We survey tank floors, harbour walls and lake beds, and today we hire divers or tow a camera. We want a small torpedo-shaped underwater vehicle that swims these runs by itself; the first ones will be tried in a pool on a thin tether.

1. Ten vehicles a year. Parts and shop work should stay under €9,000 each, with any tooling spread over the first ten.
2. Two people launch it from a quay: at most 16 kg in air, 1,350 mm long and 450 mm wide over everything that sticks out.
3. Fresh and sea water of 2 to 25 °C, down to 50 m. Sealed parts to IP68.
4. A cruise of 1 m/s for 24 hours on one charge, with camera and lights on. Supply at 14.4 V nominal, to suit our chargers.
5. It turns on the spot and changes depth under way; it needn't hover. If it stops or loses power, it comes up by itself.
6. A lit forward picture, live through the tether, and a satellite position fix at the surface.
7. Our tether is 3 mm across, with two cores in an aramid braid. People will haul the vehicle in by it, with 200 N from behind or from any side.
8. A swimmer can stop all drives by hand, without tools.
9. It is charged without opening any sealed space. Outer parts that suffer on a quay can be changed in the same way.
10. The maker is a small prototype firm with lathes, mills, sheet-metal and assembly benches. Job shops nearby offer printing, moulding, casting, forging, gear cutting, coating and circuit boards.

---

**What 24 hours and 50 metres ask**

The hull needs a frontal area of about 0.021 m². With a drag coefficient of 0.4 that is 4 N at 1 m/s; fins and propeller guards bring it to about 6 N. At 35% overall efficiency, propulsion draws 17 W. Computer, tether link, camera, two lamps, servos and converter losses draw about 24 W more. That is 41 W, or nearly 1,000 Wh for 24 hours.

A pack of 14.4 V and 28 Ah holds 403 Wh. Two packs last under 20 hours and three about 29. A fourth would add 1.57 kg and break the 16 kg limit, so it is three.

At 50 m the water presses with 0.5 MPa.

**A round dry tube inside a wet skin**

The obvious layout is one sealed, streamlined hull. An oval of 180 × 148 mm bends under pressure: 0.5 MPa × 82 mm mean radius × 8 mm out of round is 328 N mm per mm of length. In a 4 mm nylon wall that makes 123 MPa, over twice what nylon bears.

So the dry space is a round tube of aluminium 6061-T6, 130 mm outside and 124 mm inside. A long ring of that section buckles at Et³/4(1−ν²)r³ = 2.0 MPa, four times the load. An aluminium pot closes each end with two O-rings of 3 mm cord, squeezed by 20%. Two M5 tie rods draw the pots together.

The outer skin floods, so it carries no water pressure. It is five shells of laser-sintered PA12 with 4 mm walls. Moulds for five shells this size, spread over ten vehicles, would eat much of the €9,000; printing needs none. Printing also gives spigots, bosses and fin slots in one piece. Water enters through 8 mm holes in the belly, and air leaves through 3 mm holes in the ridge.

**Turning without a rudder, diving without a vertical thruster**

One propeller and a rudder can't turn a stopped vehicle. Two propellers, 118 mm apart and of opposite hand, can. A vertical thruster would take room from the tube to give hovering, which nobody asks for.

Four fins do the diving. A stern pair alone would dive by pitching the hull and its camera; pairs fore and aft can push it down level. Each fin has 0.0069 m². At 1 m/s and a lift coefficient of 0.6, four fins give 8 N, against 2.5 N of buoyancy in fresh water and 3.6 N in the sea.

Each propeller is 94 mm across with 35 mm pitch, so 3,500 rpm corresponds to 2 m/s. Held still at that speed it pushes 27 N and asks 0.19 N m. The motor gives 0.032 N m per ampere, so that is 6 A of its 10 A. The motors run flooded, which saves two rotating seals.

**What a fin asks of its servo**

The worst case is 2 m/s at 25°: about 14 N, up to 36 mm behind the shaft, or 0.5 N m. The servo stalls at 1.5 N m. Gears of 24 and 32 teeth raise this to 2.0 N m, 1.9 after losses; 0.6 N m is the continuous rating.

A servo straight on the shaft would save the gears, but the fin would hang on one short bush. Instead, the shafts of a pair meet in a bronze sleeve, so that each fin is borne by both acetal bushes, 104 mm apart. When the two fins push opposite ways to roll the hull, a bush carries 14 × (187 + 83)/104 = 36 N.

The shaft is stainless 316, 9.5 mm across, and turns in a nitrile X-ring. Software stops the fin at 25°. Lugs under its root meet the shell at 28°, so a knock ends there and not in the gears.

**The tether's pull**

Straight from behind, 200 N goes from the braid, cast in a stainless grip, into an aluminium yoke and then the rear pot. No shell has to bear it.

From the side, the boom bends. From its mouth to the collar in the tail is 136 mm, so 27 N m act on a 12 mm tube with a 5 mm bore: about 165 MPa, against a yield of 240 MPa for 6061-T6. The tail passes on about 60 N m through a 24 mm lap with five screws. That lap has a thicker lip than the others.

**Floating by a quarter of a kilogram**

The vehicle should weigh about 15.05 kg and displace 15.3 litres, so it rises with 0.25 kg. Rigid closed-cell foam of about 100 kg/m³ fills the gaps between tube and shells. The packs lie low, which puts the centre of gravity 6 mm under that of buoyancy.

Sea water adds 0.38 kg of lift. Stainless trim plates on studs at both ends take back 0.26 kg when the stacks are full. Zinc discs under their nuts guard the aluminium.

**Stopping it by hand**

A wet switch means one more hole and seal. Instead, a red key in the port flank holds a magnet over a reed switch inside the tube. Pulling it out drops the main relay and stops every drive; the hull then rises.

**Leads, heat and boards**

Motors, tether, camera, lamps, status light and antenna have locking plugs at the end pots. The plugs stand at least 19 mm apart for fingers, and neighbours of different voltage or signal have different pole counts. Tail and nose leads have 120 mm of slack, coiled in pockets of the foam, so that they can be plugged before the shells close.

The front pot's leads cross one 25-pole connector, which two guide pins align before the O-rings grip.

The computer's chip is 5 K/W from the air at 6 W, and the air 1 K/W from the water at 11 W. In water of 25 °C that gives 25 + 30 + 11 = 66 °C, with a small fan.

**Order of assembly and service**

The rear pot gets its seals, shafts and servos first. Packs, trays and boards are built and tested on the bench, then screwed to it by a stay. The tube slides over and the front pot is set in line. The foam along the tube is bonded on, and the tie rods pass through it and draw the hull shut. The pots' foam and the three middle shells follow, then boom, tail, nose and fins. The key goes in last.

**Check against the brief**

- Cost: not costed; parts and shop work must be priced and added up before release. Printed shells without tooling, flooded motors, hobby-size servos and one plate thickness for several brackets serve it. The maker's lathes and mills suit the metal parts; printing, gears and circuit boards go to job shops.
- Mass 16 kg: 15.05 kg by estimate, or 15.35 kg with full trim stacks for the sea; to be weighed. Length: met, 1,204 mm with the boom. Width: met, 400 mm over the fins.
- 50 m and IP68: the tube has a factor of four; the whole hull is to be pressure-tested. Temperature: to be tested at 2 and 25 °C.
- 1 m/s and 24 hours: about 29 hours by estimate, to be tested in the coldest water too, where the cells hold less. The 14.4 V supply is met.
- Turning on the spot: met at reduced thrust, with 9 N × 0.118 m = 1.1 N m. Both propeller torques then heel the hull the same way, and the righting moment is only 0.9 N m. At 9 N each it heels 8°; at 27 N each it would be about 25°.
- Diving and rising: to be tested. Heavier foam would eat most of the 0.25 kg, so its density must be checked.
- Picture: met in layout; live video over the two-core tether is still to be tried. Satellite fix: to be tested, as little of the back stands out of the water.
- Tether: straight pull met in the metal parts, as 100 N at each yoke foot, 45 mm from the middle of the bored eye, makes at most 80 MPa there, against a yield of 240; the braid's hold in its cast grip is to be tested. The boom holds a side pull; the tail's lap is to be tested.
- Stop by hand: no tool is needed, but the key's pull and the switching across 12 mm from magnet to reed switch must be tested.
- Charging: met, behind a hatch with two screws, but 84 Ah at 6 A takes 14 hours. Shells, fins, propellers, ducts, lamps and camera come off with the dry hull closed: met, except for the dome. A new dome means opening the camera's own housing, so the camera is changed as a unit. Whether that will do stays open until the buyer answers.
- Other weak spots: the round belly rolls on a floor, so it needs a cradle, which isn't in the model yet. The servo hubs, the inserts in the fins and the joint of tube and rear pot are still to be proved under load.

design.py (build123d, millimetres) builds the pieces and their assembly, and ends with product, the parts list, where each made piece names the folder of its shop programs. Its other words: bodies: what moves as one, the first standing still; joins: how the copies of a body hold; joints: a tree, each at 0 in the pose drawn; holds_by: the pair that keeps a setting, or hand, or load; stops: copies that meet at the end of a range; couples: gears, screws, belts and cables; cables: drawn only; order: each copy with the way it comes from, and how far; show: about six seconds of the product at work; comes_out: pulls right out; yearly: how many are made in a year; spec: the ratings, loads, sizes and flows of such a product; drives: what moves each axis; balances: it walks, flies, swims or balances. Part 1 of 4:

FILE: design.py
"""Modular underwater vehicle with two ducted thrusters and four driven fins.

Five flooded PA12 shells cover a dry aluminium hull: a tube between two fin housings, drawn together by tie rods.
x runs forward from the spinners' ends, y to port; heights are measured from the axis of the dry hull.
"""

import functools
import math
from bisect import bisect
from itertools import accumulate

from build123d import *


# ---------------------------------------------------------------- skin
HULL = [  # x, half width, ridge line, keel, height of the widest line, rise of the ridge, fullness of the back
    (66, 73, 24, -30, -4, 1, 3.4),
    (72, 79, 29, -35, -4, 1, 3.3),
    (88, 84, 34, -41, -4, 2, 3.0),
    (150, 87, 50, -55, -2, 8, 2.6),
    (212, 89, 64, -67, 0, 12, 2.7),
    (257, 90, 70, -71, 1, 14, 2.9),
    (300, 90, 73, -73, 2, 15, 3.1),
    (342, 90, 74, -74, 3, 16, 3.2),
    (815, 90, 74, -74, 3, 16, 3.2),
    (860, 88, 68, -69, 2, 17, 3.1),
    (920, 87, 57, -62, 0, 18, 3.0),
    (980, 85, 43, -52, -3, 16, 2.8),
    (1037, 81, 27, -38, -4, 10, 2.5),
    (1060, 76, 19, -29, -4, 6, 2.3),
    (1072, 71, 11, -20, -4, 3, 2.3),
    (1077, 65, 3, -11, -4, 1, 2.3),
]
AXIS_Z = 74
STERN_X, BOW_X = HULL[0][0], HULL[-1][0]
TAIL_SEAM, AFT_SEAM, FORE_SEAM, NOSE_SEAM, SEAM_GAP = 212, 342, 590, 920, 0.8
WALL, LIP, SPIGOT, LAP, LONG_LAP = 4, 1.9, 2.2, 16, 44  # half laps with 0.3 of play
TAIL_LAP, TAIL_EXTRA, TAIL_STOP = 24, 1.5, 6  # the tail's lap takes the boom's side load: its lip is thicker, and a ring stops the spigot
BOSS_D, BOSS_DEPTH, SPOT_DEPTH = 9.5, 7.4, 0.4  # insert bosses under the laps
MID_SCREWS = [(377, 90), (377, 5), (377, 175), (352, 28), (352, 152)]  # x, angle round the hull
NOSE_ANGLES, TAIL_ANGLES = (-10, -90, -170), range(-10, -171, -40)  # screws of nose and tail; the outer two stand high, so that the seams don't gape
FLOOD_D, FLOOD_Y = 8, 22  # flood holes in the belly
FLOOD_X = {"tail": (92, 172), "aft": (240, 285), "mid": (420, 550), "fore": (660, 780, 895), "nose": (1000,)}
VENT_D = 3  # air leaves through the ridge as the shells flood
VENT_X = {"tail": (120, 176), "aft": (290,), "mid": (400, 535), "fore": (660, 790, 826), "nose": (994,)}
RIB_T, RIB_INSET, TAIL_RIB_X, NOSE_RIB_X = 2.5, 9, 105, 985  # the end floats are screwed against these ribs
FLOAT_BOSS, TAIL_BOSS_Z, NOSE_BOSS_Z = (13, 12), -31, -37  # width and length of the bosses for their screws
RING_D, RING_T, RING_X, RING_Y, RING_Z, RING_TILT = 18, 1.6, (305, 809), 37, 66, 15
RING_GRIP = 5.4  # shell between washer and saddle
STERN_RING = (79, 23.5, 31)
COVER_X, COVER_Z, COVER_SIZE, COVER_SCREWS, PLINTH_FLARE = 454, 77, (74, 52, 3), (62, 40), 9
HATCH = (56, 30)  # opening under the cover
ANTENNA_SIZE, COVER_VENT = (28, 26, 10), (4, 1)  # under the middle of the cover, which fits either way round
LIGHT_X, LIGHT_D, LIGHT_Z = 731, 10, 73.3
SERVICE_X, SERVICE_Z, SERVICE_CAP, FINGER_ROOM = (244, 277), -20, (14, 25), 19  # charge port and vent valve on the rear housing's port flat
SERVICE_SIZE, SERVICE_WAY = (82, 57), (72, SERVICE_CAP[0] + 2 * FINGER_ROOM)  # hatch and opening in the port flank, centred on both caps
SERVICE_SCREWS, SERVICE_PLAY = [(227, 1), (294, -36)], 0.3  # x, angle round the hull
# The arming key is the main switch and the stop: pulled out of the port flank, it takes its magnet from the reed switch
ARM_X, ARM_D, ARM_L, ARM_PLAY, ARM_KNOB, ARM_NECK = 557, 14, 24, 0.2, (20, 9), 9
ARM_RING, ARM_RING_DEPTH, MAGNET, POTTING = (10, 2.5), 4.3, (10, 3), 1  # its O-ring snaps in behind the shell's wall

# ---------------------------------------------------------------- fins
PIVOTS = [(257, 21), (857, -4)]  # x and z of the rear and the front shafts
FIN_ROOT_Y, FIN_SPAN, ROOT_CHORD, TIP_CHORD, FIN_SWEEP = 91.5, 108.5, 100, 27, 54
FIN_LEAD, FIN_THICK, FIN_TRAVEL, FIN_RANGE = 60, 0.15, 25, 28  # leading edge ahead of the shaft, thickness by chord, travel in use and to the stops
LUG_R, LUG_W, LUG_Y, STOP_PAD = 16, 4, 82, (44, 27, 79.5)  # two lugs under each root meet the ends of slots in the shell, so that a knock ends there
STOCK_D, STOCK_Y, FIN_SCREW_Y, STOCK_FLAT, STOCK_PLAY = 17, 60.3, 70, 7.8, 0.15  # the fin's stock reaches through the shell
STOCK_SLIT = (1, 21)  # width and length; a screw draws the slit stock shut on both flats of the shaft
FIN_INSERT, INSERT_FLANGE = (4, 4), (5.5, 0.6)  # the screw's nut is a flanged heat-set insert, which stays in the fin

# ---------------------------------------------------------------- fin drives; u runs from a shaft toward the tube
SHAFT_D, SHAFT_PLAY, SHAFT_Y, SHAFT_FLAT, SHAFT_FLAT_L, SHAFT_CHAMFER = 9.5, 0.04, (1, 78), 3.5, 16, 0.6
JOURNAL_D, JOURNAL_PLAY, SEAL_RAMP = 8, 0.03, 2  # the inner end, with its cross hole, passes clear through the seal; a cone of 20 degrees opens it
JOURNAL_FLAT, BORE_FLAT = 3.2, 3.22  # the follower gear drives by a D-bore; its screw only draws flat against flat
CLIP_GROOVE, CLIP_D, CLIP_T, CLIP_GAP, CLIP_PLAY = 6, 12, 0.7, 5.26, 0.05  # an E-clip to DIN 6799 behind the gear keeps the shaft in its seal
TIE_D, TIE_PLAY, TIE_CHAMFER = 12, 0.3, 0.5  # the shafts of a pair run in one sleeve, so that each fin is borne by both bushes
MODULE, LEADER_TEETH, FOLLOWER_TEETH, BACKLASH = 1, 24, 32, 0.12
SERVO_U = MODULE * (LEADER_TEETH + FOLLOWER_TEETH) / 2
LEADER_Y, LEADER_T, LEADER_BORE, HUB_Y, HUB_PCD = 32.5, 5, 8, 27.5, 14  # hub for a 25-tooth servo spline
FOLLOWER_Y, FOLLOWER_T, FOLLOWER_BOSS_D, FOLLOWER_BOSS_L, GEAR_SCREW_Y = 32, 6, 16, 8, 27.8
THRUST_D, THRUST_T = 16, 2
SEAL, SEAL_BORE, SEAL_FLOOR_Y, SEAL_ROOM, SHAFT_HOLE = (9.25, 1.78), 12.5, 41.5, 2.3, 9.9  # X-ring of AS568 size 012
BUSH_PRESS, BUSH_BORE, BUSH_FLANGE_D, BUSH_FLANGE_L = 0.09, 9.55, 17, 8  # the fin's stock traps the pressed bush
BUSH_SHANK_BORE = 9.66  # closes to the running size as the bush is pressed in
CASE_U, CASE_Y, CASE_W, EAR_Y, EAR_T, EAR_L = (18, 58), (1, 27), 20, 18, 2.5, 7  # standard 40 x 20 servo case, low profile
GROMMET, GROMMET_Y = (4, 6, 4), 4.5  # the lead leaves the end of the case that is next to the spline
HOLDER_WALL, HOLDER_PLAY, HOLDER_SCREW_W = 2.8, 0.2, 15
HOLDER_GAP = 0.5  # the holder ends short of the plate, so that its screws clamp the servos
PLATE_T, PLATE_SCREW_Y, PLATE_SCREW_W = 8, 45.5, (-2, -24)
PLATE_EDGE = [(6, 20), (14, 14), (39, 13), (50, 1), (50, -24), (47, -30), (36, -30), (26, -20)]

# ---------------------------------------------------------------- dry hull
TUBE_D, TUBE_BORE, TUBE_SEAT_D, TUBE_SEAT_L, TUBE_X = 130, 124, 125, 24, (319, 795)
PLUG_D, PLUG_L, COLLAR_L, LEAD_IN = 124.8, 22, 8, (0.9, 2.5)
PRY_R, PRY_W = 62.6, 3  # slots in the top and bottom of each collar, for levering the housing out of the tube
GROOVE_D, GROOVE_W, GROOVE_Z, MAIN_RING = 120.2, 4.1, (6.3, 13.9), (120, 3)  # 20 % squeeze
MOUTH_D, SEAT_D, SEAT_END, HOUSING_L, END_WALL, END_CHAMFER = 110, 120, 44, 113, 10, 2
POCKET_HALF, POCKET_CORNER, FLAT_HALF = 40, 10.5, 52
KEY_W, KEY_L, KEY_Y, KEY_Z = 7, 4, 10, (-59.9, -56.6)  # the keys of the battery boxes clock one housing to the other
MOUTH_X = (TUBE_X[0] + PLUG_L, TUBE_X[1] - PLUG_L)
SHAFT_DEPTH = MOUTH_X[0] - PIVOTS[0][0]
MOUTH_L, POCKET_L, SHOULDER_L = SHAFT_DEPTH - CASE_U[1], HOUSING_L - END_WALL, PLUG_L + COLLAR_L
PORT_D, PORT_HEAD_L, PORT_RING, PORT_GROOVE = 10, 18, (12, 1.5), (2.1, 1.15)  # M10 x 1.5 bulkhead fittings
CABLE_PLUG_D, CABLE_PLUG_Z, SLEEVE_THREAD = 15, (10, 32), 12  # underwater plugs with M12 x 1 locking sleeves
CABLE_D = {"port motor": 5, "starboard motor": 5, "tether": 3, "camera": 4, "port lamp": 4, "starboard lamp": 4, "light": 3, "antenna": 3}
# The plugs stand 19 mm or more apart, so that fingers reach their sleeves
BOOM_Z = 28  # the tether's socket lies in line with the boom
REAR_PORTS = {"port motor": (34, -8), "starboard motor": (-34, -8), "tether": (0, BOOM_Z), "depth": (0, -12)}
FRONT_PORTS = {"camera": (0, -16), "port lamp": (28, 4), "starboard lamp": (-28, 4), "light": (17, 37), "antenna": (-17, 37)}
SERVICE_PORTS = {name: (x, SERVICE_Z) for name, x in zip(("charge", "vent"), SERVICE_X)}
HOUSINGS = {  # outside and pocket diameters, height of the shafts, heights of the plate's screws, ports
    "rear": (120, 110, PIVOTS[0][1], [PIVOTS[0][1] + w for w in PLATE_SCREW_W], REAR_PORTS),
    "front": (110, 100, PIVOTS[1][1], [PIVOTS[1][1] - w for w in PLATE_SCREW_W], FRONT_PORTS),
}
PLATE_TAP, PLATE_DRILL = 8.5, 12
SADDLE_T, SADDLE_INSET, SADDLE_HALF_H, SADDLE_PLAY, WIRE_NOTCH = 12, 4.6, 66.2, 0.2, (22, 63.5, 4)
ROD_Y, ROD_Z, ROD_X, ROD_L, ROD_HOLE = 72, -18, 289, 555, 5.5  # the front nuts start before the O-rings enter the tube
SIDE_FLOAT_L, SIDE_FLOATS, FLOAT_INSET, FLOAT_ARC, NOTCH_R, NOTCH_DEPTH = 70, 7, 4.8, (-52, 68), 16, 8.7
QUARTER_L, QUARTER_TOP, CHEEK_L, CHEEK_TOP = 76, 56, 68, 46  # floats on the shoulders of the rear and the front housing, centred on the shafts; length and top angle
STOCK_WAY_D, STOCK_WAY_DROP = 20, 5  # they end so far under the shaft that the way of the fin's stock lies open to its screw
WING_L, WING_Y, WING_Z = 23, 45, (-33, 21)  # floats on either side of the plugs, which come away with tail and nose
STERN_FLOAT_L, TAIL_FLOAT_L, NOSE_FLOAT_L, FLOAT_HOLE, TAIL_WAY = 35, 55, 62, 6, (42, 19, 7)  # the way has width, floor and corner
WAY_D, NOSE_WAYS = CABLE_PLUG_D + 2, [FRONT_PORTS[name] for name in ("camera", "port lamp", "starboard lamp")]
MOTOR_WAYS = [REAR_PORTS[name] for name in ("port motor", "starboard motor")]
# The 120 mm of cable that let tail and nose stand off while they are plugged in lie in one loop each, in pockets that open toward the plugs
TAIL_POCKET, NOSE_POCKET, NOSE_POCKET_Z = (20, 35, 1), (18, 40), -6  # width, middle and top of a notch; width and height of a window, and its middle
# Trim: it weighs 15.05 kg with its wiring and displaces 15.3 l; it lies level, its centre of gravity over 6 mm under that of buoyancy
TRIM_T, TRIM_TOP_Z, TRIM_SECTION_X, TRIM_COUNT, TRIM_HOLES, TRIM_TAP = 4, -35, 900, (2, 2), [(20, -43), (-20, -43)], (6.3, 7.4)
SHIM_T, SHIM_COUNT, STUD_L, STUD_SEAT = 0.5, (1, 1), 35, 5.8  # each pair of studs takes any stack up to 17 mm; a shim tilts the vehicle by 1.6 degrees
ANODE = (18, 4.3, 5)  # zinc discs under the trim nuts guard the aluminium against the stainless steel

# ---------------------------------------------------------------- battery and boards
CELL_PITCH, CELL_ROWS, CELL_TOP_Z, PACK_L, LEAD_Y = 18.8, (4, 5, 4, 3), 2.6, 136, -43  # 18650 cells, two deep
BOX_L, BOX_R, BOX_WALL, BOX_END, BOX_SCREW_X, BOX_SCREW_Y = 143.4, 61.6, 2, 3.4, 54, 52.5
PACK_TOP_Z, PACK_PLAY, PAD_SIZE, PAD_Y = 12, 0.4, (100, 10, 2), 24  # the trays squeeze the foam pads on the packs by a quarter
BOX_X = [(MOUTH_X[0] + MOUTH_X[1]) / 2 + k * BOX_L for k in (-1, 0, 1)]
LEAK_SIZE, LEAK_Z, LEAK_OFFSET, LIMBER = (20, 8, 2), -61.4, 52, (6, -46)  # the probes hang under the boxes, 0.6 above the tube's floor; width and top of the limber holes
LEAK_PITCH = 1.5  # the probes' leads end in JST ZH plugs, a series that no other lead has
DECK_Z, DECK_T, DECK_W, POST_H, TRAY_X = 13.5, 3, 115, 6.5, ((345, 537), (539, 772))
TRAY_SLOT = 3  # the fore tray slides on its screws: its bridge is set by gauge from the rear housing, whatever the length of the boxes
STAY_L, STAY_W, STAY_Z, STAY_T = 14, 8, 23.5, 5  # the stay is screwed to the rear housing through its servo plate, and then to the aft tray from above
DECK_SCREW_AT, DECK_BOSS_D = (352, 40), 11
BOARD_Z, BOARD_T, BOARD_HOLE, BOARD_CORNER = DECK_Z + DECK_T + POST_H, 1.6, 3.2, 3
DECK_TOP, BOARD_TOP = DECK_Z + DECK_T, BOARD_Z + BOARD_T
POWER_X, POWER_SIZE, POWER_HOLES = 472, (130, 76), [(x, y) for x in (-60, 0, 60) for y in (33, -33)]
CONTROL_X, CONTROL_SIZE, CONTROL_HOLES = 582, (80, 70), [(x, y) for x in (-35, 35) for y in (30, -30)]
COMPUTER_X, COMPUTER_HOLES = 720, [(x, y) for x in (39, -19) for y in (24.5, -24.5)]  # Raspberry Pi pattern, 58 x 49; its sockets face aft
COMPUTER_PLUG_L = 30  # USB and RJ45 plugs stand out so far, and have 23 mm more to go in
CHIP_AT, CHIP_SIZE, CHIP_PAD = (13, -3), (15, 15, 2.4), (15, 15, 1)  # the heat sink squeezes the pad by a fifth
SINK_SIZE, SINK_Z, SINK_FINS, FAN_SIZE, FAN_X = (64, 38, 2), 3.2, (40, 1, 5, 10), (30, 30, 7), 4  # fins by length, thickness, height and number
# The fan blows through the sink, 5 K/W from the chip, and stirs the air along the tube, 1 K/W for all 11 W: in water of 25 C the chip stays under 70 C
MODEM_X, MODEM_HOLES = 383, [(x, y) for x in (-16, 16) for y in (26, -26)]
ESC_X, ESC_Z, ESC_SIZE = 299, -20, (32, 20, 9)  # the speed controllers lie on the side walls of the rear housing, which the water cools
MOTOR_CONNECTOR, MOTOR_POLE_PITCH = (32, 14, 10), 4.2  # on the back of each, with its plug toward the mouth
REED_SIZE, REED_OFFSET, REED_LEAD = (22, 7, 6), 7, (582, 52)  # the magnet faces one blade of the reed switch, where its field runs along it
# The dock, a pair of 25-pole D-sub connectors, mates as the front housing goes into the tube
DOCK_X, DOCK_Z, DOCK_FLANGE, DOCK_HOLES = (772, 781), 36, (53, 12.55, 1), 47.04
DOCK_BACK, DOCK_WINDOW = (41.3, 10.7, 4), (42.6, 11.6)  # rear shell and front-mount cut-out of IEC 60807 shell size 3
# Two pins find the bridge's funnels 28 mm from home and lie true in their bores at 17: before the O-rings grip at 16 and the shells meet at 5
GUIDE_D, GUIDE_L, GUIDE_Y, GUIDE_NOSE, GUIDE_SEAT, GUIDE_TAP, GUIDE_PLAY, FUNNEL = 6, 40, 32.5, (2, 7), 3, (9, 11), 0.15, (10.5, 4)
BRIDGE_T, BRIDGE_H, BRIDGE_POST_Y, GUSSET_L, ARCH_R, ARCH_SPAN = 9, 18, (36, 41), 25, 54.3, 72
DOCK_PINS = {"camera": (0, 2), "compass": (-5, 2), "light": (11, 2), "antenna": (-11, 2), "port lamp": (15, -2.4), "starboard lamp": (-15, -2.4),
             "front port servo": (6, -2.7), "front starboard servo": (-6, -2.7)}
# The dock's plug has short tails to a row of in-line connectors on the arch's shelf; they are plugged with the arch held outside the mouth
SHELF_L, SHELF_W, SHELF_T, SHELF_Z, SHELF_CHEEK, CONNECTOR_L, CONNECTOR_W = 27, 54, 2, 29, 8, 20, 6
CONNECTORS = {"camera": (0, 11), "light": (14, 7), "antenna": (-14, 11), "port lamp": (21, 9), "starboard lamp": (-21, 9),
              "front port servo": (7, 10), "front starboard servo": (-7, 10)}  # y and height
POWER_SOCKETS = {
    "battery 1": (0, -20), "battery 2": (0, 0), "battery 3": (0, 20), "charge": (-30, -22), "port ESC": (-58, 23), "starboard ESC": (-58, -23), "reed": (-16, 26),
    "rear port servo": (33, 33.5), "front port servo": (46, 33.5), "rear starboard servo": (33, -33.5), "front starboard servo": (46, -33.5),
    "link": (60, 0), "computer": (51, 0), "modem": (51, -10), "fan": (51, 10), "port lamp": (60, 20), "starboard lamp": (60, -20),
}
CONTROL_SOCKETS = {
    "link": (-35, 0), "port ESC": (-35, 19), "starboard ESC": (-35, -19), "depth": (-26, 14), "rear leak": (-26, -14),
    "computer": (35, 18), "antenna": (35, -15), "light": (35, 7), "front leak": (35, -3), "compass": (26, -15),
}

# ---------------------------------------------------------------- thrusters, measured aft from the stern face
LOW_Z, THRUSTER_Y, NACELLE_D = -4, 59, 36  # thrusters, camera and lamps lie at one height
DUCT_D, DUCT_BORE, DUCT_Z, SPINNER_D = 105, 96, (9, 30), 25
BASE_T, PILOT_D, MOTOR_D, MOTOR_PCD, MOTOR_BASE_L, ROTOR_Z, ROTOR_PCD = 3, 8, 28, 19, 7, (11, 37), 12  # 28 mm outrunner
HUB_D, HUB_Z, BLADE_Z, BLADES, PROP_PITCH, TIP_GAP = 33, (14.5, 41), 24.5, 3, 35, 1
NACELLE_L, STRUT_ROWS = 12.5, [(15, 6.5, 12, 6), (50, 14.8, 10, 5.5)]  # radius, middle, chord and thickness of the struts
# Held still at 3500 rpm, a propeller pushes 27 N and asks 0.19 N m (6 A); at full throttle on a full battery it asks 0.29 N m (9 A)
BLADE_ROWS = [(14.6, 15, 3.2), (24, 21, 2.8), (34, 22, 2.3), (42, 19, 1.9), (48, 13, 1.5)]  # radius, chord, thickness

# ---------------------------------------------------------------- boom and tether
BOOM_D, BOOM_X, SOCKET_D, SOCKET_X, SOCKET_NOSE = 12, (-97, 125), 21, (40, 112), 12  # 200 N across the tip bend the boom with 170 MPa
BOOM_COLLAR, BOOM_PLAY, COLLAR_SINK = (14, 19), 0.1, 0.4  # a bush in the socket's mouth, through which the boom slides as the tail goes on
BOOM_BORE, BOOM_END_D, BOOM_END_L, BOOM_THREAD_L, GLUE_GAP = 5, 8, 13, 11, 0.1  # the outer end is drilled out, the inner one tapped M6
FERRULE, FERRULE_PLAY = (3.6, 6.5, 10), 0.15  # bore, head and shank; the mouth is a full quarter round, which bears the tether at any angle
# The tether's aramid braid is splayed and cast in epoxy in the cord grip's cup. The grip screws the boom to a yoke on the rear housing,
# so that the pull goes from metal to metal and no shell bears it
YOKE_T, YOKE_EYE, YOKE_GAP, YOKE_LEG, YOKE_KNEE_X, YOKE_SPLAY, YOKE_FOOT = 12, 8, 24, 7, 197, 18, 9
YOKE_HOLES, YOKE_W, YOKE_TAP = [(45, BOOM_Z), (-45, BOOM_Z)], 99, (12, 15)  # blind, in the housing's side walls; width over the feet; depths of thread and drill
GRIP_D, GRIP_L, GRIP_BORE, GRIP_CUP, GRIP_FLATS, GRIP_THREAD, GRIP_RELIEF = 13, 22, 3.2, (8, 16), (11, 8), (6, YOKE_EYE + 9), (4.7, 2)
CLAMP_SIZE, CLAMP_TOP, CLAMP_GAP, CRADLE_W = (60, 10, 12), 22.5, 0.8, 16
JOINER_D, JOINER_L, JOINER_AT, JOINER_TURN = 22, 78, (-154, 4), -99

# ---------------------------------------------------------------- camera and lamps
BARREL_D, BARREL_X, BARREL_L, BEZEL_T, DOME_R = 62, 1018, 60, 6, 21
BARREL_BORE, BARREL_FLOOR, BARREL_PORT, BARREL_PCD, BEZEL_PCD, BEZEL_SCREWS = 38, 20, (0, -5), 48, 54, 6
DOME_FLANGE, DOME_WALL, DOME_RING, DOME_GROOVE = (49, 3), 3.5, (42, 1.5), (2.2, 1.15)
BEZEL_BORE, BEZEL_RECESS, BEZEL_CHAMFER = 2 * DOME_R + 0.6, DOME_FLANGE[0] + 0.2, 0.8
BEZEL_TAP, BARREL_TAP = (7.5, 10), (9.5, 12)  # depths of thread and drill
GLAND_L = BARREL_FLOOR + 3  # thread of the camera's penetrator
STOOL_H, STOOL_T, STOOL_RING, CAMERA_HOLES = 22, 3, (32, 2.5), 19
STOOL_Z = BARREL_FLOOR + 0.8 * STOOL_RING[1]  # an O-ring, squeezed by a fifth, presses the stool against the dome
COMPASS_SIZE, COMPASS_R = (19, 7.6, 3), 15.5  # the compass stands in the stool, 280 mm from the nearest cell and its currents
LAMP_D, LAMP_Y, LAMP_X, LAMP_L, LAMP_SCREW_X = 26, 58, 1034, 50, 1041

WASHERS = {3: (7, 3.2, 0.5), 4: (9, 4.3, 0.8), 5: (15, 5.3, 1.2)}  # ISO 7089, and ISO 7093 for M5
CLEAR = {2.5: 2.9, 3: 3.4, 4: 4.5, 5: 5.5, 6: 6.6}
NUTS = {4: (7, 3.2, 5), 5: (8, 4.7, 6.2)}  # key, height of the hexagon and in all: ISO 10511
PITCH = {2.5: 0.45, 3: 0.5, 4: 0.7, 5: 0.8, 6: 1, 8: 1, 10: 1.5, 12: 1}
UP, DOWN = (Align.CENTER, Align.CENTER, Align.MIN), (Align.CENTER, Align.CENTER, Align.MAX)
CUT, KEEP = Mode.SUBTRACT, Mode.INTERSECT


# ================================================================ shapes that several pieces use
def facing(origin, z_dir, x_dir=None):
    return Location(Plane(origin=origin, x_dir=x_dir, z_dir=z_dir))


def polar(radius, angle):
    return radius * math.cos(math.radians(angle)), radius * math.sin(math.radians(angle))


def profile(*points):
    """Half section of a round piece, as (radius, z)."""
    with BuildSketch(Plane.XZ) as half:
        Polygon(*points, align=None)
    return half.sketch


@functools.cache
def drilled(d, depth, thread=None, thread_depth=None):
    """A blind hole with the drill's point, and its thread."""
    mouth = [(thread / 2, 0), (thread / 2, -thread_depth), (d / 2, -thread_depth)] if thread else [(d / 2, 0)]
    with BuildPart() as hole:
        revolve(profile((0, 0), *mouth, (d / 2, -depth), (0, -depth - 0.3 * d)))
    return hole.part


def foil(plane, lead, chord, thickness, edge=1.0):
    """A symmetric four-digit section with its nose at x = lead and a blunt trailing edge."""
    def half(s):
        return 5 * thickness * (0.2969 * s ** 0.5 - 0.126 * s - 0.3516 * s ** 2 + 0.2843 * s ** 3 - 0.1036 * s ** 4) + s * edge / 2
    stations = [(k / 8) ** 2 for k in range(9)]
    upper = [Vector(lead - s * chord, half(s)) for s in stations]
    points = upper[::-1] + [Vector(p.X, -p.Y) for p in upper[1:]]
    return plane * Face(Wire([Edge.make_spline(points, parameters=list(range(len(points)))), Edge.make_line(points[-1], points[0])]))


def gear_outline(teeth):
    """Involute teeth of 20 degrees, one of them on +X."""
    pitch_r = MODULE * teeth / 2
    base_r, root_r, tip_r = pitch_r * math.cos(math.radians(20)), pitch_r - 1.25 * MODULE, pitch_r + MODULE
    def involute(r):
        pressure = math.acos(min(base_r / r, 1))
        return math.tan(pressure) - pressure
    def flank(r, centre, side):
        return polar(r, centre + side * math.degrees((math.pi * MODULE / 2 - BACKLASH) / (2 * pitch_r) + involute(pitch_r) - involute(r)))
    foot_r, step = max(base_r, root_r + 0.4 * MODULE), 360 / teeth
    with BuildSketch() as outline:
        with BuildLine():
            for centre in (k * step for k in range(teeth)):
                ThreePointArc(*[flank(r, centre, -1) for r in (foot_r, pitch_r, tip_r)])
                Line(flank(tip_r, centre, -1), flank(tip_r, centre, 1))
                ThreePointArc(*[flank(r, centre, 1) for r in (tip_r, pitch_r, foot_r)])
                ThreePointArc(flank(foot_r, centre, 1), polar(root_r, centre + step / 2), flank(foot_r, centre + step, -1))
        make_face()
    return outline.sketch


def spline_outline(d):
    """The 25-tooth servo spline."""
    with BuildSketch() as outline:
        Polygon(*[polar(d / 2 - 0.25 * (k % 2), k * 7.2) for k in range(50)], align=None)
    return outline.sketch


# ================================================================ skin
@functools.cache
def hull_row(x):
    """The hull's sizes at x, on curves that pass through the rows and never overshoot them."""
    rates = [[(v - u) / (b[0] - a[0]) for u, v in zip(a, b)] for a, b in zip(HULL, HULL[1:])]
    slopes = [rates[0], *([2 * p * q / (p + q) if p * q > 0 else 0 for p, q in zip(a, b)] for a, b in zip(rates, rates[1:])), rates[-1]]
    k = min(max(bisect([row[0] for row in HULL], x) - 1, 0), len(HULL) - 2)
    h = HULL[k + 1][0] - HULL[k][0]
    t = (x - HULL[k][0]) / h
    return [(1 + 2 * t) * (1 - t) ** 2 * a + t * (1 - t) ** 2 * h * p + t * t * (3 - 2 * t) * b + t * t * (t - 1) * h * q
            for a, b, p, q in zip(HULL[k], HULL[k + 1], slopes[k], slopes[k + 1])][1:]


def skin_point(x, angle, inset=0):
    """A point of the skin, or of a surface inside it: an elliptic belly under a full back with a ridge. 0 is port, 90 the ridge."""
    half, top, keel, mid, rise, n = hull_row(x)
    side_in, top_in, keel_in = (inset * math.hypot(1, b - a) for a, b in zip(hull_row(x - 0.5)[:3], hull_row(x + 0.5)[:3]))
    half, high, deep = half - side_in, top - top_in - mid, mid - keel - keel_in
    across, up = polar(1, angle)
    if up < 1e-9:
        return Vector(x, half * across, mid + deep * up)
    inner, outer = 0.5, 1.5
    for _ in range(32):
        k = (inner + outer) / 2
        y = k * abs(across)
        inner, outer = (k, outer) if y < 1 and k * up * high < (high - rise) * (1 - y ** n) ** (1 / n) + rise * (1 - y) else (inner, k)
    return Vector(x, half * inner * across, mid + high * inner * up)


def on_skin(x, angle):
    """A place on the skin, with z pointing out."""
    normal = (skin_point(x, angle + 1) - skin_point(x, angle - 1)).cross(skin_point(x + 1, angle) - skin_point(x - 1, angle))
    return facing(skin_point(x, angle), normal)


@functools.cache
def skin(x0, x1, inset=0):
    """The hull as a solid from x0 to x1, lofted through sections that stand closer where the ridge line is steep."""
    fine = [x0 + (x1 - x0) * k / 200 for k in range(201)]
    run = [0, *accumulate(math.hypot(b - a, 2 * (hull_row(b)[1] - hull_row(a)[1])) for a, b in zip(fine, fine[1:]))]
    count = max(round(run[-1] / 12), 3)
    sections = []
    for x in [x0, *(fine[bisect(run, run[-1] * k / count) - 1] for k in range(1, count)), x1]:
        sides = [[skin_point(x, a, inset) for a in range(start, start + 181, 10)] for start in (-90, 90)]
        sections.append(Wire([Edge.make_spline(points, parameters=list(range(len(points)))) for points in sides]))
    return Solid.make_loft(sections)


def hull_outline(x, inset):
    """The section at x in arcs, for flat pieces that stand across the hull."""
    with BuildSketch() as outline:
        with BuildLine():
            for start in range(-90, 270, 30):
                ThreePointArc(*[(p.Y, p.Z) for p in (skin_point(x, start + step, inset) for step in (0, 15, 30))])
        make_face()
    return outline.sketch


def boss_notches(spots):
    """Room for the side bosses of a shell that slides over saddle or float."""
    centres = [(spot * Pos(0, 0, NOTCH_R - NOTCH_DEPTH)).position for spot in spots if abs(spot.position.Y) > 1]
    with BuildSketch() as notches:
        with Locations([(p.Y, p.Z) for p in centres]):
            Circle(NOTCH_R)
    return notches.sketch


# ================================================================ places, in the hull's coordinates
SIDES = (1, -1)
MID_SPOTS = [on_skin(x, angle) for x, angle in MID_SCREWS]
TAIL_SPOTS = [on_skin(TAIL_SEAM - TAIL_LAP / 2, angle) for angle in TAIL_ANGLES]
NOSE_SPOTS = [on_skin(NOSE_SEAM + LAP / 2, angle) for angle in NOSE_ANGLES]
SERVICE_SPOTS = [on_skin(x, angle) for x, angle in SERVICE_SCREWS]
ARM_SPOT = facing(skin_point(ARM_X, 0), (0, 1, 0), (1, 0, 0)) * Pos(0, 0, -SPOT_DEPTH)
RING_SPOTS = [Pos(x, side * RING_Y, RING_Z) * Rot(-side * RING_TILT, 0, 0) for x in RING_X for side in SIDES]
STERN_SPOTS = [Pos(STERN_RING[0], side * STERN_RING[1], STERN_RING[2]) for side in SIDES]
COVER_SPOTS = [Pos(COVER_X + i * COVER_SCREWS[0] / 2, j * COVER_SCREWS[1] / 2, COVER_Z) for i in SIDES for j in SIDES]
FIN_AXES = [facing((x, 0, z), (0, side, 0), (1, 0, 0)) for x, z in PIVOTS for side in SIDES]
FIN_SCREW_SPOTS = [facing((x, side * FIN_SCREW_Y, z - STOCK_FLAT), (0, 0, -1)) for x, z in PIVOTS for side in SIDES]
FIN_INSERT_SPOTS = [facing((x, side * FIN_SCREW_Y, z + STOCK_FLAT), (0, 0, 1)) for x, z in PIVOTS for side in SIDES]
MODULES = [Pos(x, 0, z) * Rot(0, turn, 0) for (x, z), turn in zip(PIVOTS, (0, 180))]
DRIVES = [module * facing((0, 0, 0), (0, side, 0), (1, 0, 0)) for module in MODULES for side in SIDES]
SERVO_AXES = [drive * Pos(SERVO_U, 0, 0) * Rot(0, 0, 180 / LEADER_TEETH) for drive in DRIVES]
PLATES = [module * facing((CASE_U[1], 0, 0), (1, 0, 0), (0, 1, 0)) for module in MODULES]
STAYS = [PLATES[0] * Pos(side * PLATE_SCREW_Y, PLATE_SCREW_W[0], PLATE_T) for side in SIDES]
MOUTHS = [facing((x, 0, 0), (way, 0, 0), (0, way, 0)) for x, way in zip(MOUTH_X, SIDES)]
END_X = (MOUTH_X[0] - HOUSING_L, MOUTH_X[1] + HOUSING_L)
PORTS = {name: facing((x, y, z), (way, 0, 0), (0, 1, 0)) for ports, x, way in zip((REAR_PORTS, FRONT_PORTS), END_X, (-1, 1)) for name, (y, z) in ports.items()}
PORTS |= {name: facing((x, FLAT_HALF, z), (0, 1, 0), (1, 0, 0)) for name, (x, z) in SERVICE_PORTS.items()}
ESCS = [facing((ESC_X, side * POCKET_HALF, ESC_Z), (0, -side, 0), (1, 0, 0)) for side in SIDES]
YOKE_SPOTS = [facing((END_X[0] - YOKE_FOOT, y, z), (-1, 0, 0)) for y, z in YOKE_HOLES]
ENDS = [facing((x, 0, 0), (way, 0, 0), (0, way, 0)) for x, way in zip(END_X, (-1, 1))]
THRUSTERS = [facing((STERN_X, side * THRUSTER_Y, LOW_Z), (-1, 0, 0), (0, -side, 0)) for side in SIDES]
MOTOR_HOLES = [polar(MOTOR_PCD / 2, angle) for angle in (45, 135, 225, 315)]
BARREL = facing((BARREL_X, 0, LOW_Z), (1, 0, 0), (0, 1, 0))
BARREL_HOLES = [polar(BARREL_PCD / 2, angle) for angle in (90, 210, 330)]
BEZEL_HOLES = [polar(BEZEL_PCD / 2, k * 360 / BEZEL_SCREWS) for k in range(BEZEL_SCREWS)]
LAMPS = [facing((LAMP_X, side * LAMP_Y, LOW_Z), (1, 0, 0), (0, 1, 0)) for side in SIDES]
LAMP_SCREW_SPOTS = [facing((LAMP_SCREW_X, side * LAMP_Y, LOW_Z - LAMP_D / 2), (0, 0, -1)) for side in SIDES]
TRAY_SCREWS = [(x + i * BOX_SCREW_X, j * BOX_SCREW_Y) for x in BOX_X for i in (-1, 1) for j in SIDES]
DECK_SPOTS = [Pos(DECK_SCREW_AT[0], side * DECK_SCREW_AT[1], STAY_Z) for side in SIDES]
M3_POSTS = [(x0 + x, y) for x0, holes in ((POWER_X, POWER_HOLES), (CONTROL_X, CONTROL_HOLES)) for x, y in holes]
M2_POSTS = [(x0 + x, y) for x0, holes in ((MODEM_X, MODEM_HOLES), (COMPUTER_X, COMPUTER_HOLES)) for x, y in holes]
DOCKS = [facing((x, 0, DOCK_Z), (way, 0, 0), (0, way, 0)) for x, way in zip(DOCK_X, SIDES)]
GUIDES = [(side * GUIDE_Y, 0) for side in SIDES]
DOCK_SCREWS = [(side * DOCK_HOLES / 2, 0) for side in SIDES]
FLOAT_BOSSES = [facing((TAIL_RIB_X, 0, TAIL_BOSS_Z), (1, 0, 0)), facing((NOSE_RIB_X, 0, NOSE_BOSS_Z), (-1, 0, 0))]


def across(x):
    """A flat piece that stands across the hull at x."""
    return facing((x, 0, 0), (1, 0, 0), (0, 1, 0))


# ================================================================ shells
def cut_flood_holes(shell):
    with Locations([(x, side * FLOOD_Y, -15) for x in FLOOD_X[shell] for side in SIDES]):
        Cylinder(FLOOD_D / 2, AXIS_Z, align=DOWN, mode=CUT)
    with Locations([skin_point(x, 90) for x in VENT_X[shell]]):
        Cylinder(VENT_D / 2, 4 * WALL, mode=CUT)


def cut_lap_holes(spots):
    with Locations(spots):
        Cylinder(CLEAR[4] / 2, 2 * WALL, mode=CUT)
        with Locations((0, 0, -SPOT_DEPTH)):
            Cylinder(4.2, WALL, align=UP, mode=CUT)


def add_lap_bosses(spots, deeper=0):
    with Locations(spots):
        with Locations((0, 0, -BOSS_DEPTH - deeper)):
            Cylinder(BOSS_D / 2, BOSS_DEPTH - WALL + 0.8, align=UP)
        Cylinder(2.5, 2 * (BOSS_DEPTH + deeper) + 1, mode=CUT)


def add_float_boss(x, z):
    """A boss on the keel from x forward, bored for the insert of a float's screw."""
    width, length = FLOAT_BOSS
    add(skin(x, x + length, LIP) & Box(2 * length, width, AXIS_Z, align=DOWN, mode=Mode.PRIVATE).moved(Pos(x + length / 2, 0, z + width / 2)))
    with Locations(across(x) * Pos(0, z)):
        Cylinder(3, length, align=UP, mode=CUT)


def stop_slot():
    """Room for a fin's stock, and for its two lugs to swing in until their flanks meet the shell."""
    apex, (run, rise) = LUG_W / 2 / math.cos(math.radians(FIN_RANGE)), polar(2 * LUG_R, FIN_RANGE)
    with BuildSketch() as slot:
        Circle(LUG_R + 1)
        for side in SIDES:
            Polygon((0, side * apex), (side * run, side * (apex + rise)), (-side * run, side * (apex + rise)), align=None, mode=CUT)
        Circle(STOCK_D / 2 + 0.8)
    return slot.sketch


def add_fin_station(k):
    """Seats for the ring screws, pads on the saddle, and ways for the fins' stocks and their screws."""
    with Locations(RING_SPOTS[2 * k:2 * k + 2]):
        Cylinder(RING_D / 2 + 0.5, 2.5, align=DOWN)
        with Locations((0, 0, -RING_GRIP)):
            Box(SADDLE_T + 1, 14, 3.5, align=UP)
        Cylinder(RING_D / 2 + 0.4, WALL, align=UP, mode=CUT)
        Cylinder(CLEAR[6] / 2, 4 * WALL, mode=CUT)
    for axis in FIN_AXES[2 * k:2 * k + 2]:
        extrude(axis * stop_slot(), amount=FIN_ROOT_Y + 1, mode=CUT)
    with Locations(FIN_SCREW_SPOTS[2 * k:2 * k + 2]):
        Cylinder(FLOOD_D / 2, AXIS_Z, align=UP, mode=CUT)


def make_tail_shell():
    clamp_x, lap_x, bore = STERN_RING[0] - CLAMP_SIZE[2] / 2 - 0.5, TAIL_SEAM - TAIL_LAP, BOOM_D / 2 + 0.15
    with BuildPart() as room:
        add(skin(STERN_X + WALL, TAIL_SEAM, WALL))
        with Locations((STERN_X, 0, CLAMP_TOP + CLAMP_GAP)):
            Box(24, CLAMP_SIZE[0] + 6, 20, align=(Align.MIN, Align.CENTER, Align.MIN), mode=CUT)
    with BuildPart() as shell:
        add(skin(STERN_X, TAIL_SEAM - SEAM_GAP))
        with Locations(THRUSTERS):
            Cone(NACELLE_D / 2 - 2, NACELLE_D / 2, 26, align=DOWN)
        with Locations(across(SOCKET_X[0]) * Pos(0, BOOM_Z)):
            Cone(SOCKET_D / 2 - 2, SOCKET_D / 2, SOCKET_NOSE, align=UP)
        with Locations(across(SOCKET_X[0] + SOCKET_NOSE) * Pos(0, BOOM_Z)):
            Cylinder(SOCKET_D / 2, SOCKET_X[1] - SOCKET_X[0] - SOCKET_NOSE, align=UP)
        with Locations(STERN_SPOTS):
            Cylinder(RING_D / 2 + 0.5, 6, align=DOWN)
        add(room.part, mode=CUT)
        add(skin(lap_x, TAIL_SEAM + 1, LIP + TAIL_EXTRA), mode=CUT)
        add(skin(lap_x - TAIL_STOP, lap_x, LIP).cut(skin(lap_x - TAIL_STOP - 1, lap_x + 1, WALL + TAIL_EXTRA)))
        add(skin(TAIL_RIB_X - RIB_T, TAIL_RIB_X, LIP).cut(skin(TAIL_RIB_X - 2 * RIB_T, TAIL_RIB_X + RIB_T, RIB_INSET)))
        add_float_boss(TAIL_RIB_X - FLOAT_BOSS[1], TAIL_BOSS_Z)
        with Locations(across(TAIL_RIB_X) * Pos(0, BOOM_Z)):  # the boom's inner bearing
            Cylinder(SOCKET_D / 2 - 1.5, 6, align=DOWN)
        with Locations(across(TAIL_RIB_X) * Pos(0, BOOM_Z - 0.15)):  # the clamp lifts the boom against the top of its bore
            Cylinder(bore, TAIL_RIB_X - SOCKET_X[0], align=DOWN, mode=CUT)
            Cone(bore, bore + 1, 2, align=DOWN, mode=CUT)
        with Locations(across(SOCKET_X[0]) * Pos(0, BOOM_Z)):
            Cylinder(BOOM_COLLAR[0] / 2 + GLUE_GAP, SOCKET_NOSE, align=UP, mode=CUT)
        with Locations((clamp_x, 0, CLAMP_TOP + CLAMP_GAP + 2.5)):  # way in for the clamp and its cradle
            Box(TAIL_RIB_X - clamp_x + 1, CRADLE_W + 3, 8, align=(Align.MIN, Align.CENTER, Align.MAX), mode=CUT)
        with Locations(STERN_SPOTS):
            Cylinder(RING_D / 2 + 0.4, WALL, align=UP, mode=CUT)
            Cylinder(CLEAR[6] / 2, 12, align=DOWN, mode=CUT)
        with Locations(THRUSTERS):
            with Locations((0, 0, -WALL)):
                Cylinder(MOTOR_PCD / 2 + 3.5, 12, align=DOWN, mode=CUT)
            Cylinder(PILOT_D / 2 + 0.15, 3 * WALL, mode=CUT)
            with Locations(MOTOR_HOLES):
                Cylinder(CLEAR[3] / 2, 3 * WALL, mode=CUT)
            with Locations((MOTOR_PCD / 2, 0)):
                Cylinder(3.2, 3 * WALL, mode=CUT)
        cut_lap_holes(TAIL_SPOTS)
        cut_flood_holes("tail")
    return shell.part


def service_block(size, corner, play=0):
    """A block that stands through the port flank at the service hatch."""
    with BuildPart() as block:
        with BuildSketch(Plane((sum(SERVICE_X) / 2, FLAT_HALF, SERVICE_Z), (1, 0, 0), (0, 1, 0))):
            RectangleRounded(size[0] - 2 * play, size[1] - 2 * play, corner - play)
        extrude(amount=FLAT_HALF)
    return block.part


def make_aft_shell():
    rebate, opening = service_block(SERVICE_SIZE, 6), service_block(SERVICE_WAY, 24)
    lap_x, root_x, (pad_l, pad_h, pad_y) = TAIL_SEAM - TAIL_LAP, TAIL_SEAM + TAIL_STOP, STOP_PAD
    pad = skin(PIVOTS[0][0] - pad_l / 2, PIVOTS[0][0] + pad_l / 2, SPIGOT + 1) & FIN_AXES[0] * Pos(0, 0, pad_y) * Box(2 * pad_l, pad_h, pad_h, align=UP)
    with BuildPart() as shell:
        add(skin(TAIL_SEAM, AFT_SEAM))
        add(rebate, mode=CUT)
        add(skin(TAIL_SEAM + 1, AFT_SEAM + LONG_LAP, SPIGOT))
        add(skin(lap_x, TAIL_SEAM + 2, SPIGOT + TAIL_EXTRA))
        add(skin(root_x, AFT_SEAM + LONG_LAP + 1, WALL), mode=CUT)
        add(skin(lap_x - 1, root_x + 1, WALL + TAIL_EXTRA), mode=CUT)
        add(pad)  # backs the port fin's stops above the hatch
        add(opening, mode=CUT)
        add_lap_bosses(MID_SPOTS + SERVICE_SPOTS)
        add_lap_bosses(TAIL_SPOTS, TAIL_EXTRA)
        add_fin_station(0)
        cut_flood_holes("aft")
    return shell.part


def make_service_hatch():
    outline = service_block(SERVICE_SIZE, 6, SERVICE_PLAY)
    with BuildPart() as hatch:
        add(skin(TAIL_SEAM, AFT_SEAM))
        add(outline, mode=KEEP)
        add(skin(TAIL_SEAM + 1, AFT_SEAM + LONG_LAP, SPIGOT), mode=CUT)
        cut_lap_holes(SERVICE_SPOTS)
    return hatch.part


def make_mid_shell():
    length, width, _ = COVER_SIZE
    with BuildPart() as shell:
        add(skin(AFT_SEAM + SEAM_GAP, FORE_SEAM - SEAM_GAP))
        for z, margin in ((COVER_Z - 10, PLINTH_FLARE), (COVER_Z, 1)):
            with BuildSketch(Plane.XY.offset(z)):
                with Locations((COVER_X, 0)):
                    RectangleRounded(length + 2 * margin, width + 2 * margin, 4 + margin)
        loft()
        add(skin(AFT_SEAM, FORE_SEAM, WALL), mode=CUT)
        add(skin(AFT_SEAM, AFT_SEAM + LONG_LAP, LIP), mode=CUT)
        add(skin(FORE_SEAM - LAP - SEAM_GAP, FORE_SEAM, LIP), mode=CUT)
        with BuildSketch(Plane.XY.offset(COVER_Z)):
            with Locations((COVER_X, 0)):
                RectangleRounded(*HATCH, 2)
        extrude(amount=-15, mode=CUT)
        with Locations(COVER_SPOTS):
            Cylinder(2, 7.5, align=DOWN, mode=CUT)
        with Locations(ARM_SPOT):
            Cylinder(ARM_KNOB[0] / 2, WALL, align=UP, mode=CUT)
            Cylinder(ARM_D / 2 + ARM_PLAY, 2 * WALL, align=DOWN, mode=CUT)
            Cone(ARM_D / 2 + ARM_PLAY, ARM_D / 2 + ARM_PLAY + 0.7, 1.5, align=DOWN, mode=CUT)
        cut_lap_holes(MID_SPOTS)
        cut_flood_holes("mid")
    return shell.part


def make_fore_shell():
    with BuildPart() as shell:
        add(skin(FORE_SEAM, NOSE_SEAM))
        add(skin(FORE_SEAM - LAP, NOSE_SEAM + LAP, SPIGOT))
        add(skin(FORE_SEAM - LAP - 1, NOSE_SEAM + LAP + 1, WALL), mode=CUT)
        add_lap_bosses(NOSE_SPOTS)
        add_fin_station(1)
        with Locations((LIGHT_X, 0, LIGHT_Z)):
            Cylinder(LIGHT_D / 2 + 0.2, WALL, align=UP, mode=CUT)
            Cylinder(LIGHT_D / 2 - 0.8, 2 * WALL, align=DOWN, mode=CUT)
        cut_flood_holes("fore")
    return shell.part

def make_nose_shell():
    with BuildPart() as room:
        add(skin(NOSE_SEAM, LAMP_X + 20, WALL))
        with Locations(BARREL * Pos(0, 0, -WALL)):
            Cylinder(BARREL_D / 2 + 3, BARREL_L, align=UP, mode=CUT)
        with Locations([lamp * Pos(0, 0, -WALL) for lamp in LAMPS]):
            Box(LAMP_D + 30, 2 * LAMP_D + 20, LAMP_L, align=UP, mode=CUT)
    with BuildPart() as shell:
        add(skin(NOSE_SEAM + SEAM_GAP, BOW_X))
        add(room.part, mode=CUT)
        add(skin(NOSE_SEAM - 1, NOSE_SEAM + LAP, LIP), mode=CUT)
        add(skin(NOSE_RIB_X, NOSE_RIB_X + RIB_T, LIP).cut(skin(NOSE_RIB_X - RIB_T, NOSE_RIB_X + 2 * RIB_T, RIB_INSET)))
        add_float_boss(NOSE_RIB_X, NOSE_BOSS_Z)
        with Locations(BARREL):
            Cylinder(BARREL_D / 2 + 0.2, BARREL_L + 5, align=UP, mode=CUT)
            with Locations(BARREL_PORT):
                Cylinder(10, 3 * WALL, mode=CUT)
            with Locations(BARREL_HOLES):
                Cylinder(CLEAR[3] / 2, 3 * WALL, mode=CUT)
        with Locations(LAMPS):
            Cylinder(LAMP_D / 2 + 0.15, LAMP_L, align=UP, mode=CUT)
            Cylinder(WAY_D / 2, 3 * WALL, mode=CUT)
        bores = [face for face in shell.faces().filter_by(GeomType.CYLINDER) if face.radius and face.radius > LAMP_D / 2 and face.bounding_box().max.X > BOW_X - 1]
        fillet([edge for face in bores for edge in face.edges().filter_by(GeomType.BSPLINE)], 0.35)  # no feather edge where the bores break out
        with Locations(LAMP_SCREW_SPOTS):
            Cylinder(2.5, 30, mode=CUT)
        cut_lap_holes(NOSE_SPOTS)
        cut_flood_holes("nose")
    return shell.part


def make_top_cover():
    with BuildPart() as cover:
        with BuildSketch():
            RectangleRounded(*COVER_SIZE[:2], 4)
        extrude(amount=COVER_SIZE[2])
        chamfer(cover.edges().group_by(Axis.Z)[-1], 0.8)
        with GridLocations(COVER_SIZE[0], 0, 2, 1):  # grooves that vent the plinth
            Box(COVER_SIZE[0] - HATCH[0] + 8, *COVER_VENT, align=UP, mode=CUT)
        with Locations((0, 0, COVER_SIZE[2])), GridLocations(*COVER_SCREWS, 2, 2):
            CounterSinkHole(CLEAR[3] / 2, 3.36, counter_sink_angle=90)
    return cover.part


def make_arming_key():
    r, neck, (knob, high), (bore, cord) = ARM_D / 2, ARM_NECK / 2, ARM_KNOB, ARM_RING
    groove = (-ARM_RING_DEPTH - cord / 2 - 0.2, -ARM_RING_DEPTH + cord / 2 + 0.2)
    with BuildPart() as key:
        revolve(profile((0, -ARM_L), (r - 0.7, -ARM_L), (r, 1.5 - ARM_L), (r, groove[0]), (bore / 2, groove[0]), (bore / 2, groove[1]), (r, groove[1]), (r, 0),
                        (knob / 2 - 0.5, 0), (knob / 2 - 0.5, 1.5), (neck, 1.5), (neck, high - 3), (knob / 2, high - 2.5), (knob / 2, high), (0, high)))
        fillet(key.edges().group_by(Axis.Z)[-1], 1.5)
        with Locations((0, 0, -ARM_L)):  # the magnet is potted in epoxy
            Cylinder(MAGNET[0] / 2 + 0.2, MAGNET[1] + POTTING, align=UP, mode=CUT)
        with Locations((0, 0, 3.8)):  # eye for a lanyard
            Cylinder(1.5, knob, rotation=(0, 90, 0), mode=CUT)
    return key.part


# ================================================================ fins and their drives
def make_fin():
    tip_lead = FIN_LEAD - FIN_SPAN * math.tan(math.radians(FIN_SWEEP))
    stock_end, screw_z, bore = STOCK_Y - FIN_ROOT_Y, FIN_SCREW_Y - FIN_ROOT_Y, SHAFT_D / 2 + STOCK_PLAY
    with BuildPart() as fin:
        loft([foil(Plane.XY, FIN_LEAD, ROOT_CHORD, FIN_THICK * ROOT_CHORD), foil(Plane.XY.offset(FIN_SPAN), tip_lead, TIP_CHORD, FIN_THICK * TIP_CHORD)])
        revolve(profile((0, stock_end), (STOCK_D / 2 - 0.6, stock_end), (STOCK_D / 2, stock_end + 0.6), (STOCK_D / 2, 1), (3, 26), (0, 26)))
        Box(2 * LUG_R, LUG_W, FIN_ROOT_Y - LUG_Y, align=DOWN)
        with BuildSketch(Plane.XY.offset(stock_end)):
            Circle(bore)
            Rectangle(STOCK_D, 2 * SHAFT_FLAT, mode=KEEP)
        extrude(amount=SHAFT_Y[1] + 0.5 - STOCK_Y, mode=CUT)
        with Locations((0, 0, stock_end)):
            Cylinder(bore + STOCK_PLAY, SHAFT_Y[1] - SHAFT_FLAT_L + 0.5 - STOCK_Y, align=UP, mode=CUT)
            Box(2 * STOCK_D, *STOCK_SLIT, align=UP, mode=CUT)
        with Locations((0, 0, screw_z)):
            Cylinder(FIN_INSERT[0] / 2, 2 * STOCK_D, rotation=(90, 0, 0), mode=CUT)
        with Locations([facing((0, side * STOCK_FLAT, screw_z), (0, side, 0)) for side in SIDES]):  # either seat takes insert or washer: one fin serves both sides
            Cylinder(WASHERS[3][0] / 2 + 0.5, STOCK_D / 2, align=UP, mode=CUT)
    return fin.part


SHAFT_L, JOURNAL_L = SHAFT_Y[1] - SHAFT_Y[0], FOLLOWER_Y + FOLLOWER_T - SHAFT_Y[0]
CLIP_Y = FOLLOWER_Y - FOLLOWER_BOSS_L - CLIP_T
TIE_L, CROSS_SINK = 2 * (CLIP_Y - TIE_PLAY), 3.6
GROOVE_ENDS, JOURNAL_FLAT_L = (CLIP_Y - CLIP_PLAY - SHAFT_Y[0], CLIP_Y + CLIP_T - SHAFT_Y[0]), JOURNAL_L + 0.5


def make_fin_shaft():
    r, journal, edge = (SHAFT_D - SHAFT_PLAY) / 2, (JOURNAL_D - JOURNAL_PLAY) / 2, SHAFT_CHAMFER
    with BuildPart() as shaft:
        revolve(profile((0, 0), (journal - edge, 0), (journal, edge), (journal, JOURNAL_L), (r, JOURNAL_L + SEAL_RAMP), (r, SHAFT_L - edge), (r - edge, SHAFT_L),
                        (0, SHAFT_L)))
        revolve(profile(*[(CLIP_GROOVE / 2, z) for z in GROOVE_ENDS[::-1]], *[(r, z) for z in GROOVE_ENDS]), mode=CUT)
        with Locations([(0, side * (SHAFT_FLAT + r), SHAFT_L) for side in SIDES]):
            Box(SHAFT_D, 2 * r, SHAFT_FLAT_L, align=DOWN, mode=CUT)
        with Locations((JOURNAL_FLAT + r, 0, 0)):  # the flat ends short of the seal
            Box(2 * r, SHAFT_D, JOURNAL_FLAT_L, align=UP, mode=CUT)
        with Locations([facing((x, 0, GEAR_SCREW_Y - SHAFT_Y[0]), (x, 0, 0)) for x in (JOURNAL_FLAT, -journal)]):
            CounterSinkHole(1.5, CROSS_SINK / 2, journal, counter_sink_angle=90)
        with Locations((0, 0, FIN_SCREW_Y - SHAFT_Y[0])):
            Cylinder(1.6, 2 * SHAFT_D, rotation=(90, 0, 0), mode=CUT)
    return shaft.part


def make_shaft_sleeve():
    r, bore, edge = TIE_D / 2, JOURNAL_D / 2, TIE_CHAMFER
    with BuildPart() as sleeve:
        revolve(profile((bore + edge, 0), (r, 0), (r, TIE_L), (bore + edge, TIE_L), (bore, TIE_L - edge), (bore, edge)))
    return sleeve.part


BUSH_SHANK = FLAT_HALF - SEAL_FLOOR_Y - SEAL_ROOM


def make_fin_bush():
    r, bore, shank_bore, flange = (SEAL_BORE + BUSH_PRESS) / 2, BUSH_BORE / 2, BUSH_SHANK_BORE / 2, BUSH_FLANGE_D / 2
    with BuildPart() as bush:
        revolve(profile((bore, 0.5), (shank_bore, 0), (shank_bore, -BUSH_SHANK), (r - 0.4, -BUSH_SHANK), (r, 0.4 - BUSH_SHANK), (r, 0), (flange, 0),
                        (flange, BUSH_FLANGE_L - 0.5), (flange - 0.5, BUSH_FLANGE_L), (bore + 0.4, BUSH_FLANGE_L), (bore, BUSH_FLANGE_L - 0.4)))
    return bush.part


def make_follower_gear():
    with BuildPart() as gear:
        extrude(gear_outline(FOLLOWER_TEETH), amount=FOLLOWER_T)
        Cylinder(FOLLOWER_BOSS_D / 2, FOLLOWER_BOSS_L, align=DOWN)
        with BuildSketch():
            Circle(JOURNAL_D / 2)
            with Locations((BORE_FLAT, 0)):
                Rectangle(JOURNAL_D, JOURNAL_D, align=(Align.MIN, Align.CENTER), mode=CUT)
        extrude(amount=FOLLOWER_BOSS_L, both=True, mode=CUT)
        with Locations(facing((FOLLOWER_BOSS_D / 2, 0, GEAR_SCREW_Y - FOLLOWER_Y), (1, 0, 0))):
            CounterSinkHole(CLEAR[3] / 2, 3.36, FOLLOWER_BOSS_D / 2, counter_sink_angle=90)
    return gear.part


def make_leader_gear():
    with BuildPart() as gear:
        extrude(gear_outline(LEADER_TEETH), amount=LEADER_T)
        Hole(LEADER_BORE / 2)
        with PolarLocations(HUB_PCD / 2, 2):
            Hole(CLEAR[3] / 2)
    return gear.part


def make_servo_holder():
    u0, u1 = CASE_U[0] - HOLDER_WALL, CASE_U[1] - HOLDER_GAP
    high, cheek_u = CASE_W + 2 * (HOLDER_PLAY + HOLDER_WALL), SERVO_U + 14
    forward, back = (Align.MIN, Align.CENTER, Align.CENTER), (Align.MAX, Align.CENTER, Align.CENTER)
    with BuildPart() as holder:
        with Locations((u1, 0, 0)):
            Box(u1 - u0, 2 * (EAR_Y + EAR_T + HOLDER_WALL), high, align=back)
            Box(u1 - cheek_u, 2 * (CASE_Y[1] + HOLDER_WALL), high, align=back)
        with Locations([facing((u1, 0, side * HOLDER_SCREW_W), (1, 0, 0)) for side in SIDES]):
            Cylinder(4.2, 12, align=DOWN)
            Cylinder(2, 9, align=DOWN, mode=CUT)
        with Locations([(u0 + HOLDER_WALL, side * sum(CASE_Y) / 2, 0) for side in SIDES]):
            Box(u1, CASE_Y[1] - CASE_Y[0] + 2 * HOLDER_PLAY, CASE_W + 2 * HOLDER_PLAY, align=forward, mode=CUT)
        with Locations([(0, side * (EAR_Y + EAR_T / 2), 0) for side in SIDES]):  # slots for the ears
            Box(u1, EAR_T + 2 * HOLDER_PLAY, CASE_W - 1.6, align=forward, mode=CUT)
        with Locations([(cheek_u, side * CASE_Y[1], 0) for side in SIDES]):  # the splines pass here
            Box(u1, 4 * HOLDER_WALL, 7, align=forward, mode=CUT)
        with Locations((CASE_U[0], 0, 0)):  # window for the grommets, leads and plugs of both servos
            Box(2 * HOLDER_WALL, 2 * GROMMET_Y + GROMMET[2] + 3, GROMMET[1] + 4, align=back, mode=CUT)
    return holder.part


PLATE_HOLES = [(side * PLATE_SCREW_Y, w) for side in SIDES for w in PLATE_SCREW_W]
HOLDER_HOLES = [(0, side * HOLDER_SCREW_W) for side in SIDES]


def plate_outline():
    with BuildSketch() as flat:
        Polygon(*[(-y, w) for y, w in PLATE_EDGE], *PLATE_EDGE[::-1], align=None)
        fillet(flat.vertices(), 3)
        with GridLocations(2 * EAR_Y + EAR_T, 0, 2, 1):
            RectangleRounded(6, CASE_W - 1, 1, mode=CUT)
        with Locations((0, -10)), GridLocations(64, 0, 2, 1):  # loops for cable ties
            SlotOverall(12, 6, rotation=90, mode=CUT)
    return flat.sketch


def make_servo_plate():
    with BuildPart() as plate:
        extrude(plate_outline(), amount=PLATE_T, dir=(0, 0, 1))
        with Locations(PLATE_HOLES):
            Hole(CLEAR[4] / 2)
        with Locations(HOLDER_HOLES):
            Hole(CLEAR[3] / 2)
    return plate.part


# ================================================================ dry hull
def make_pressure_tube():
    length, r, seat, bore = TUBE_X[1] - TUBE_X[0], TUBE_D / 2, TUBE_SEAT_D / 2, TUBE_BORE / 2
    end = [(r, 0), (seat + LEAD_IN[0], 0), (seat, LEAD_IN[1]), (seat, TUBE_SEAT_L), (bore, TUBE_SEAT_L + 1.5)]
    with BuildPart() as tube:
        revolve(profile(*end, *[(radius, length - z) for radius, z in end[::-1]]))
    return tube.part


def pocket_outline(d):
    with BuildSketch() as outline:
        Circle(d / 2)
        Rectangle(2 * POCKET_HALF, 2 * d, mode=KEEP)
        fillet(outline.vertices(), POCKET_CORNER)
    return outline.sketch


def housing_back(d):
    """The outside from the closed end to the collar, as (radius, z)."""
    step = [(d / 2, -SEAT_END - (SEAT_D - d) / 2), (SEAT_D / 2, -SEAT_END)] if d < SEAT_D else []
    return [(d / 2 - END_CHAMFER, -HOUSING_L), (d / 2, END_CHAMFER - HOUSING_L), *step, (SEAT_D / 2, -SHOULDER_L), (TUBE_D / 2, -SHOULDER_L)]
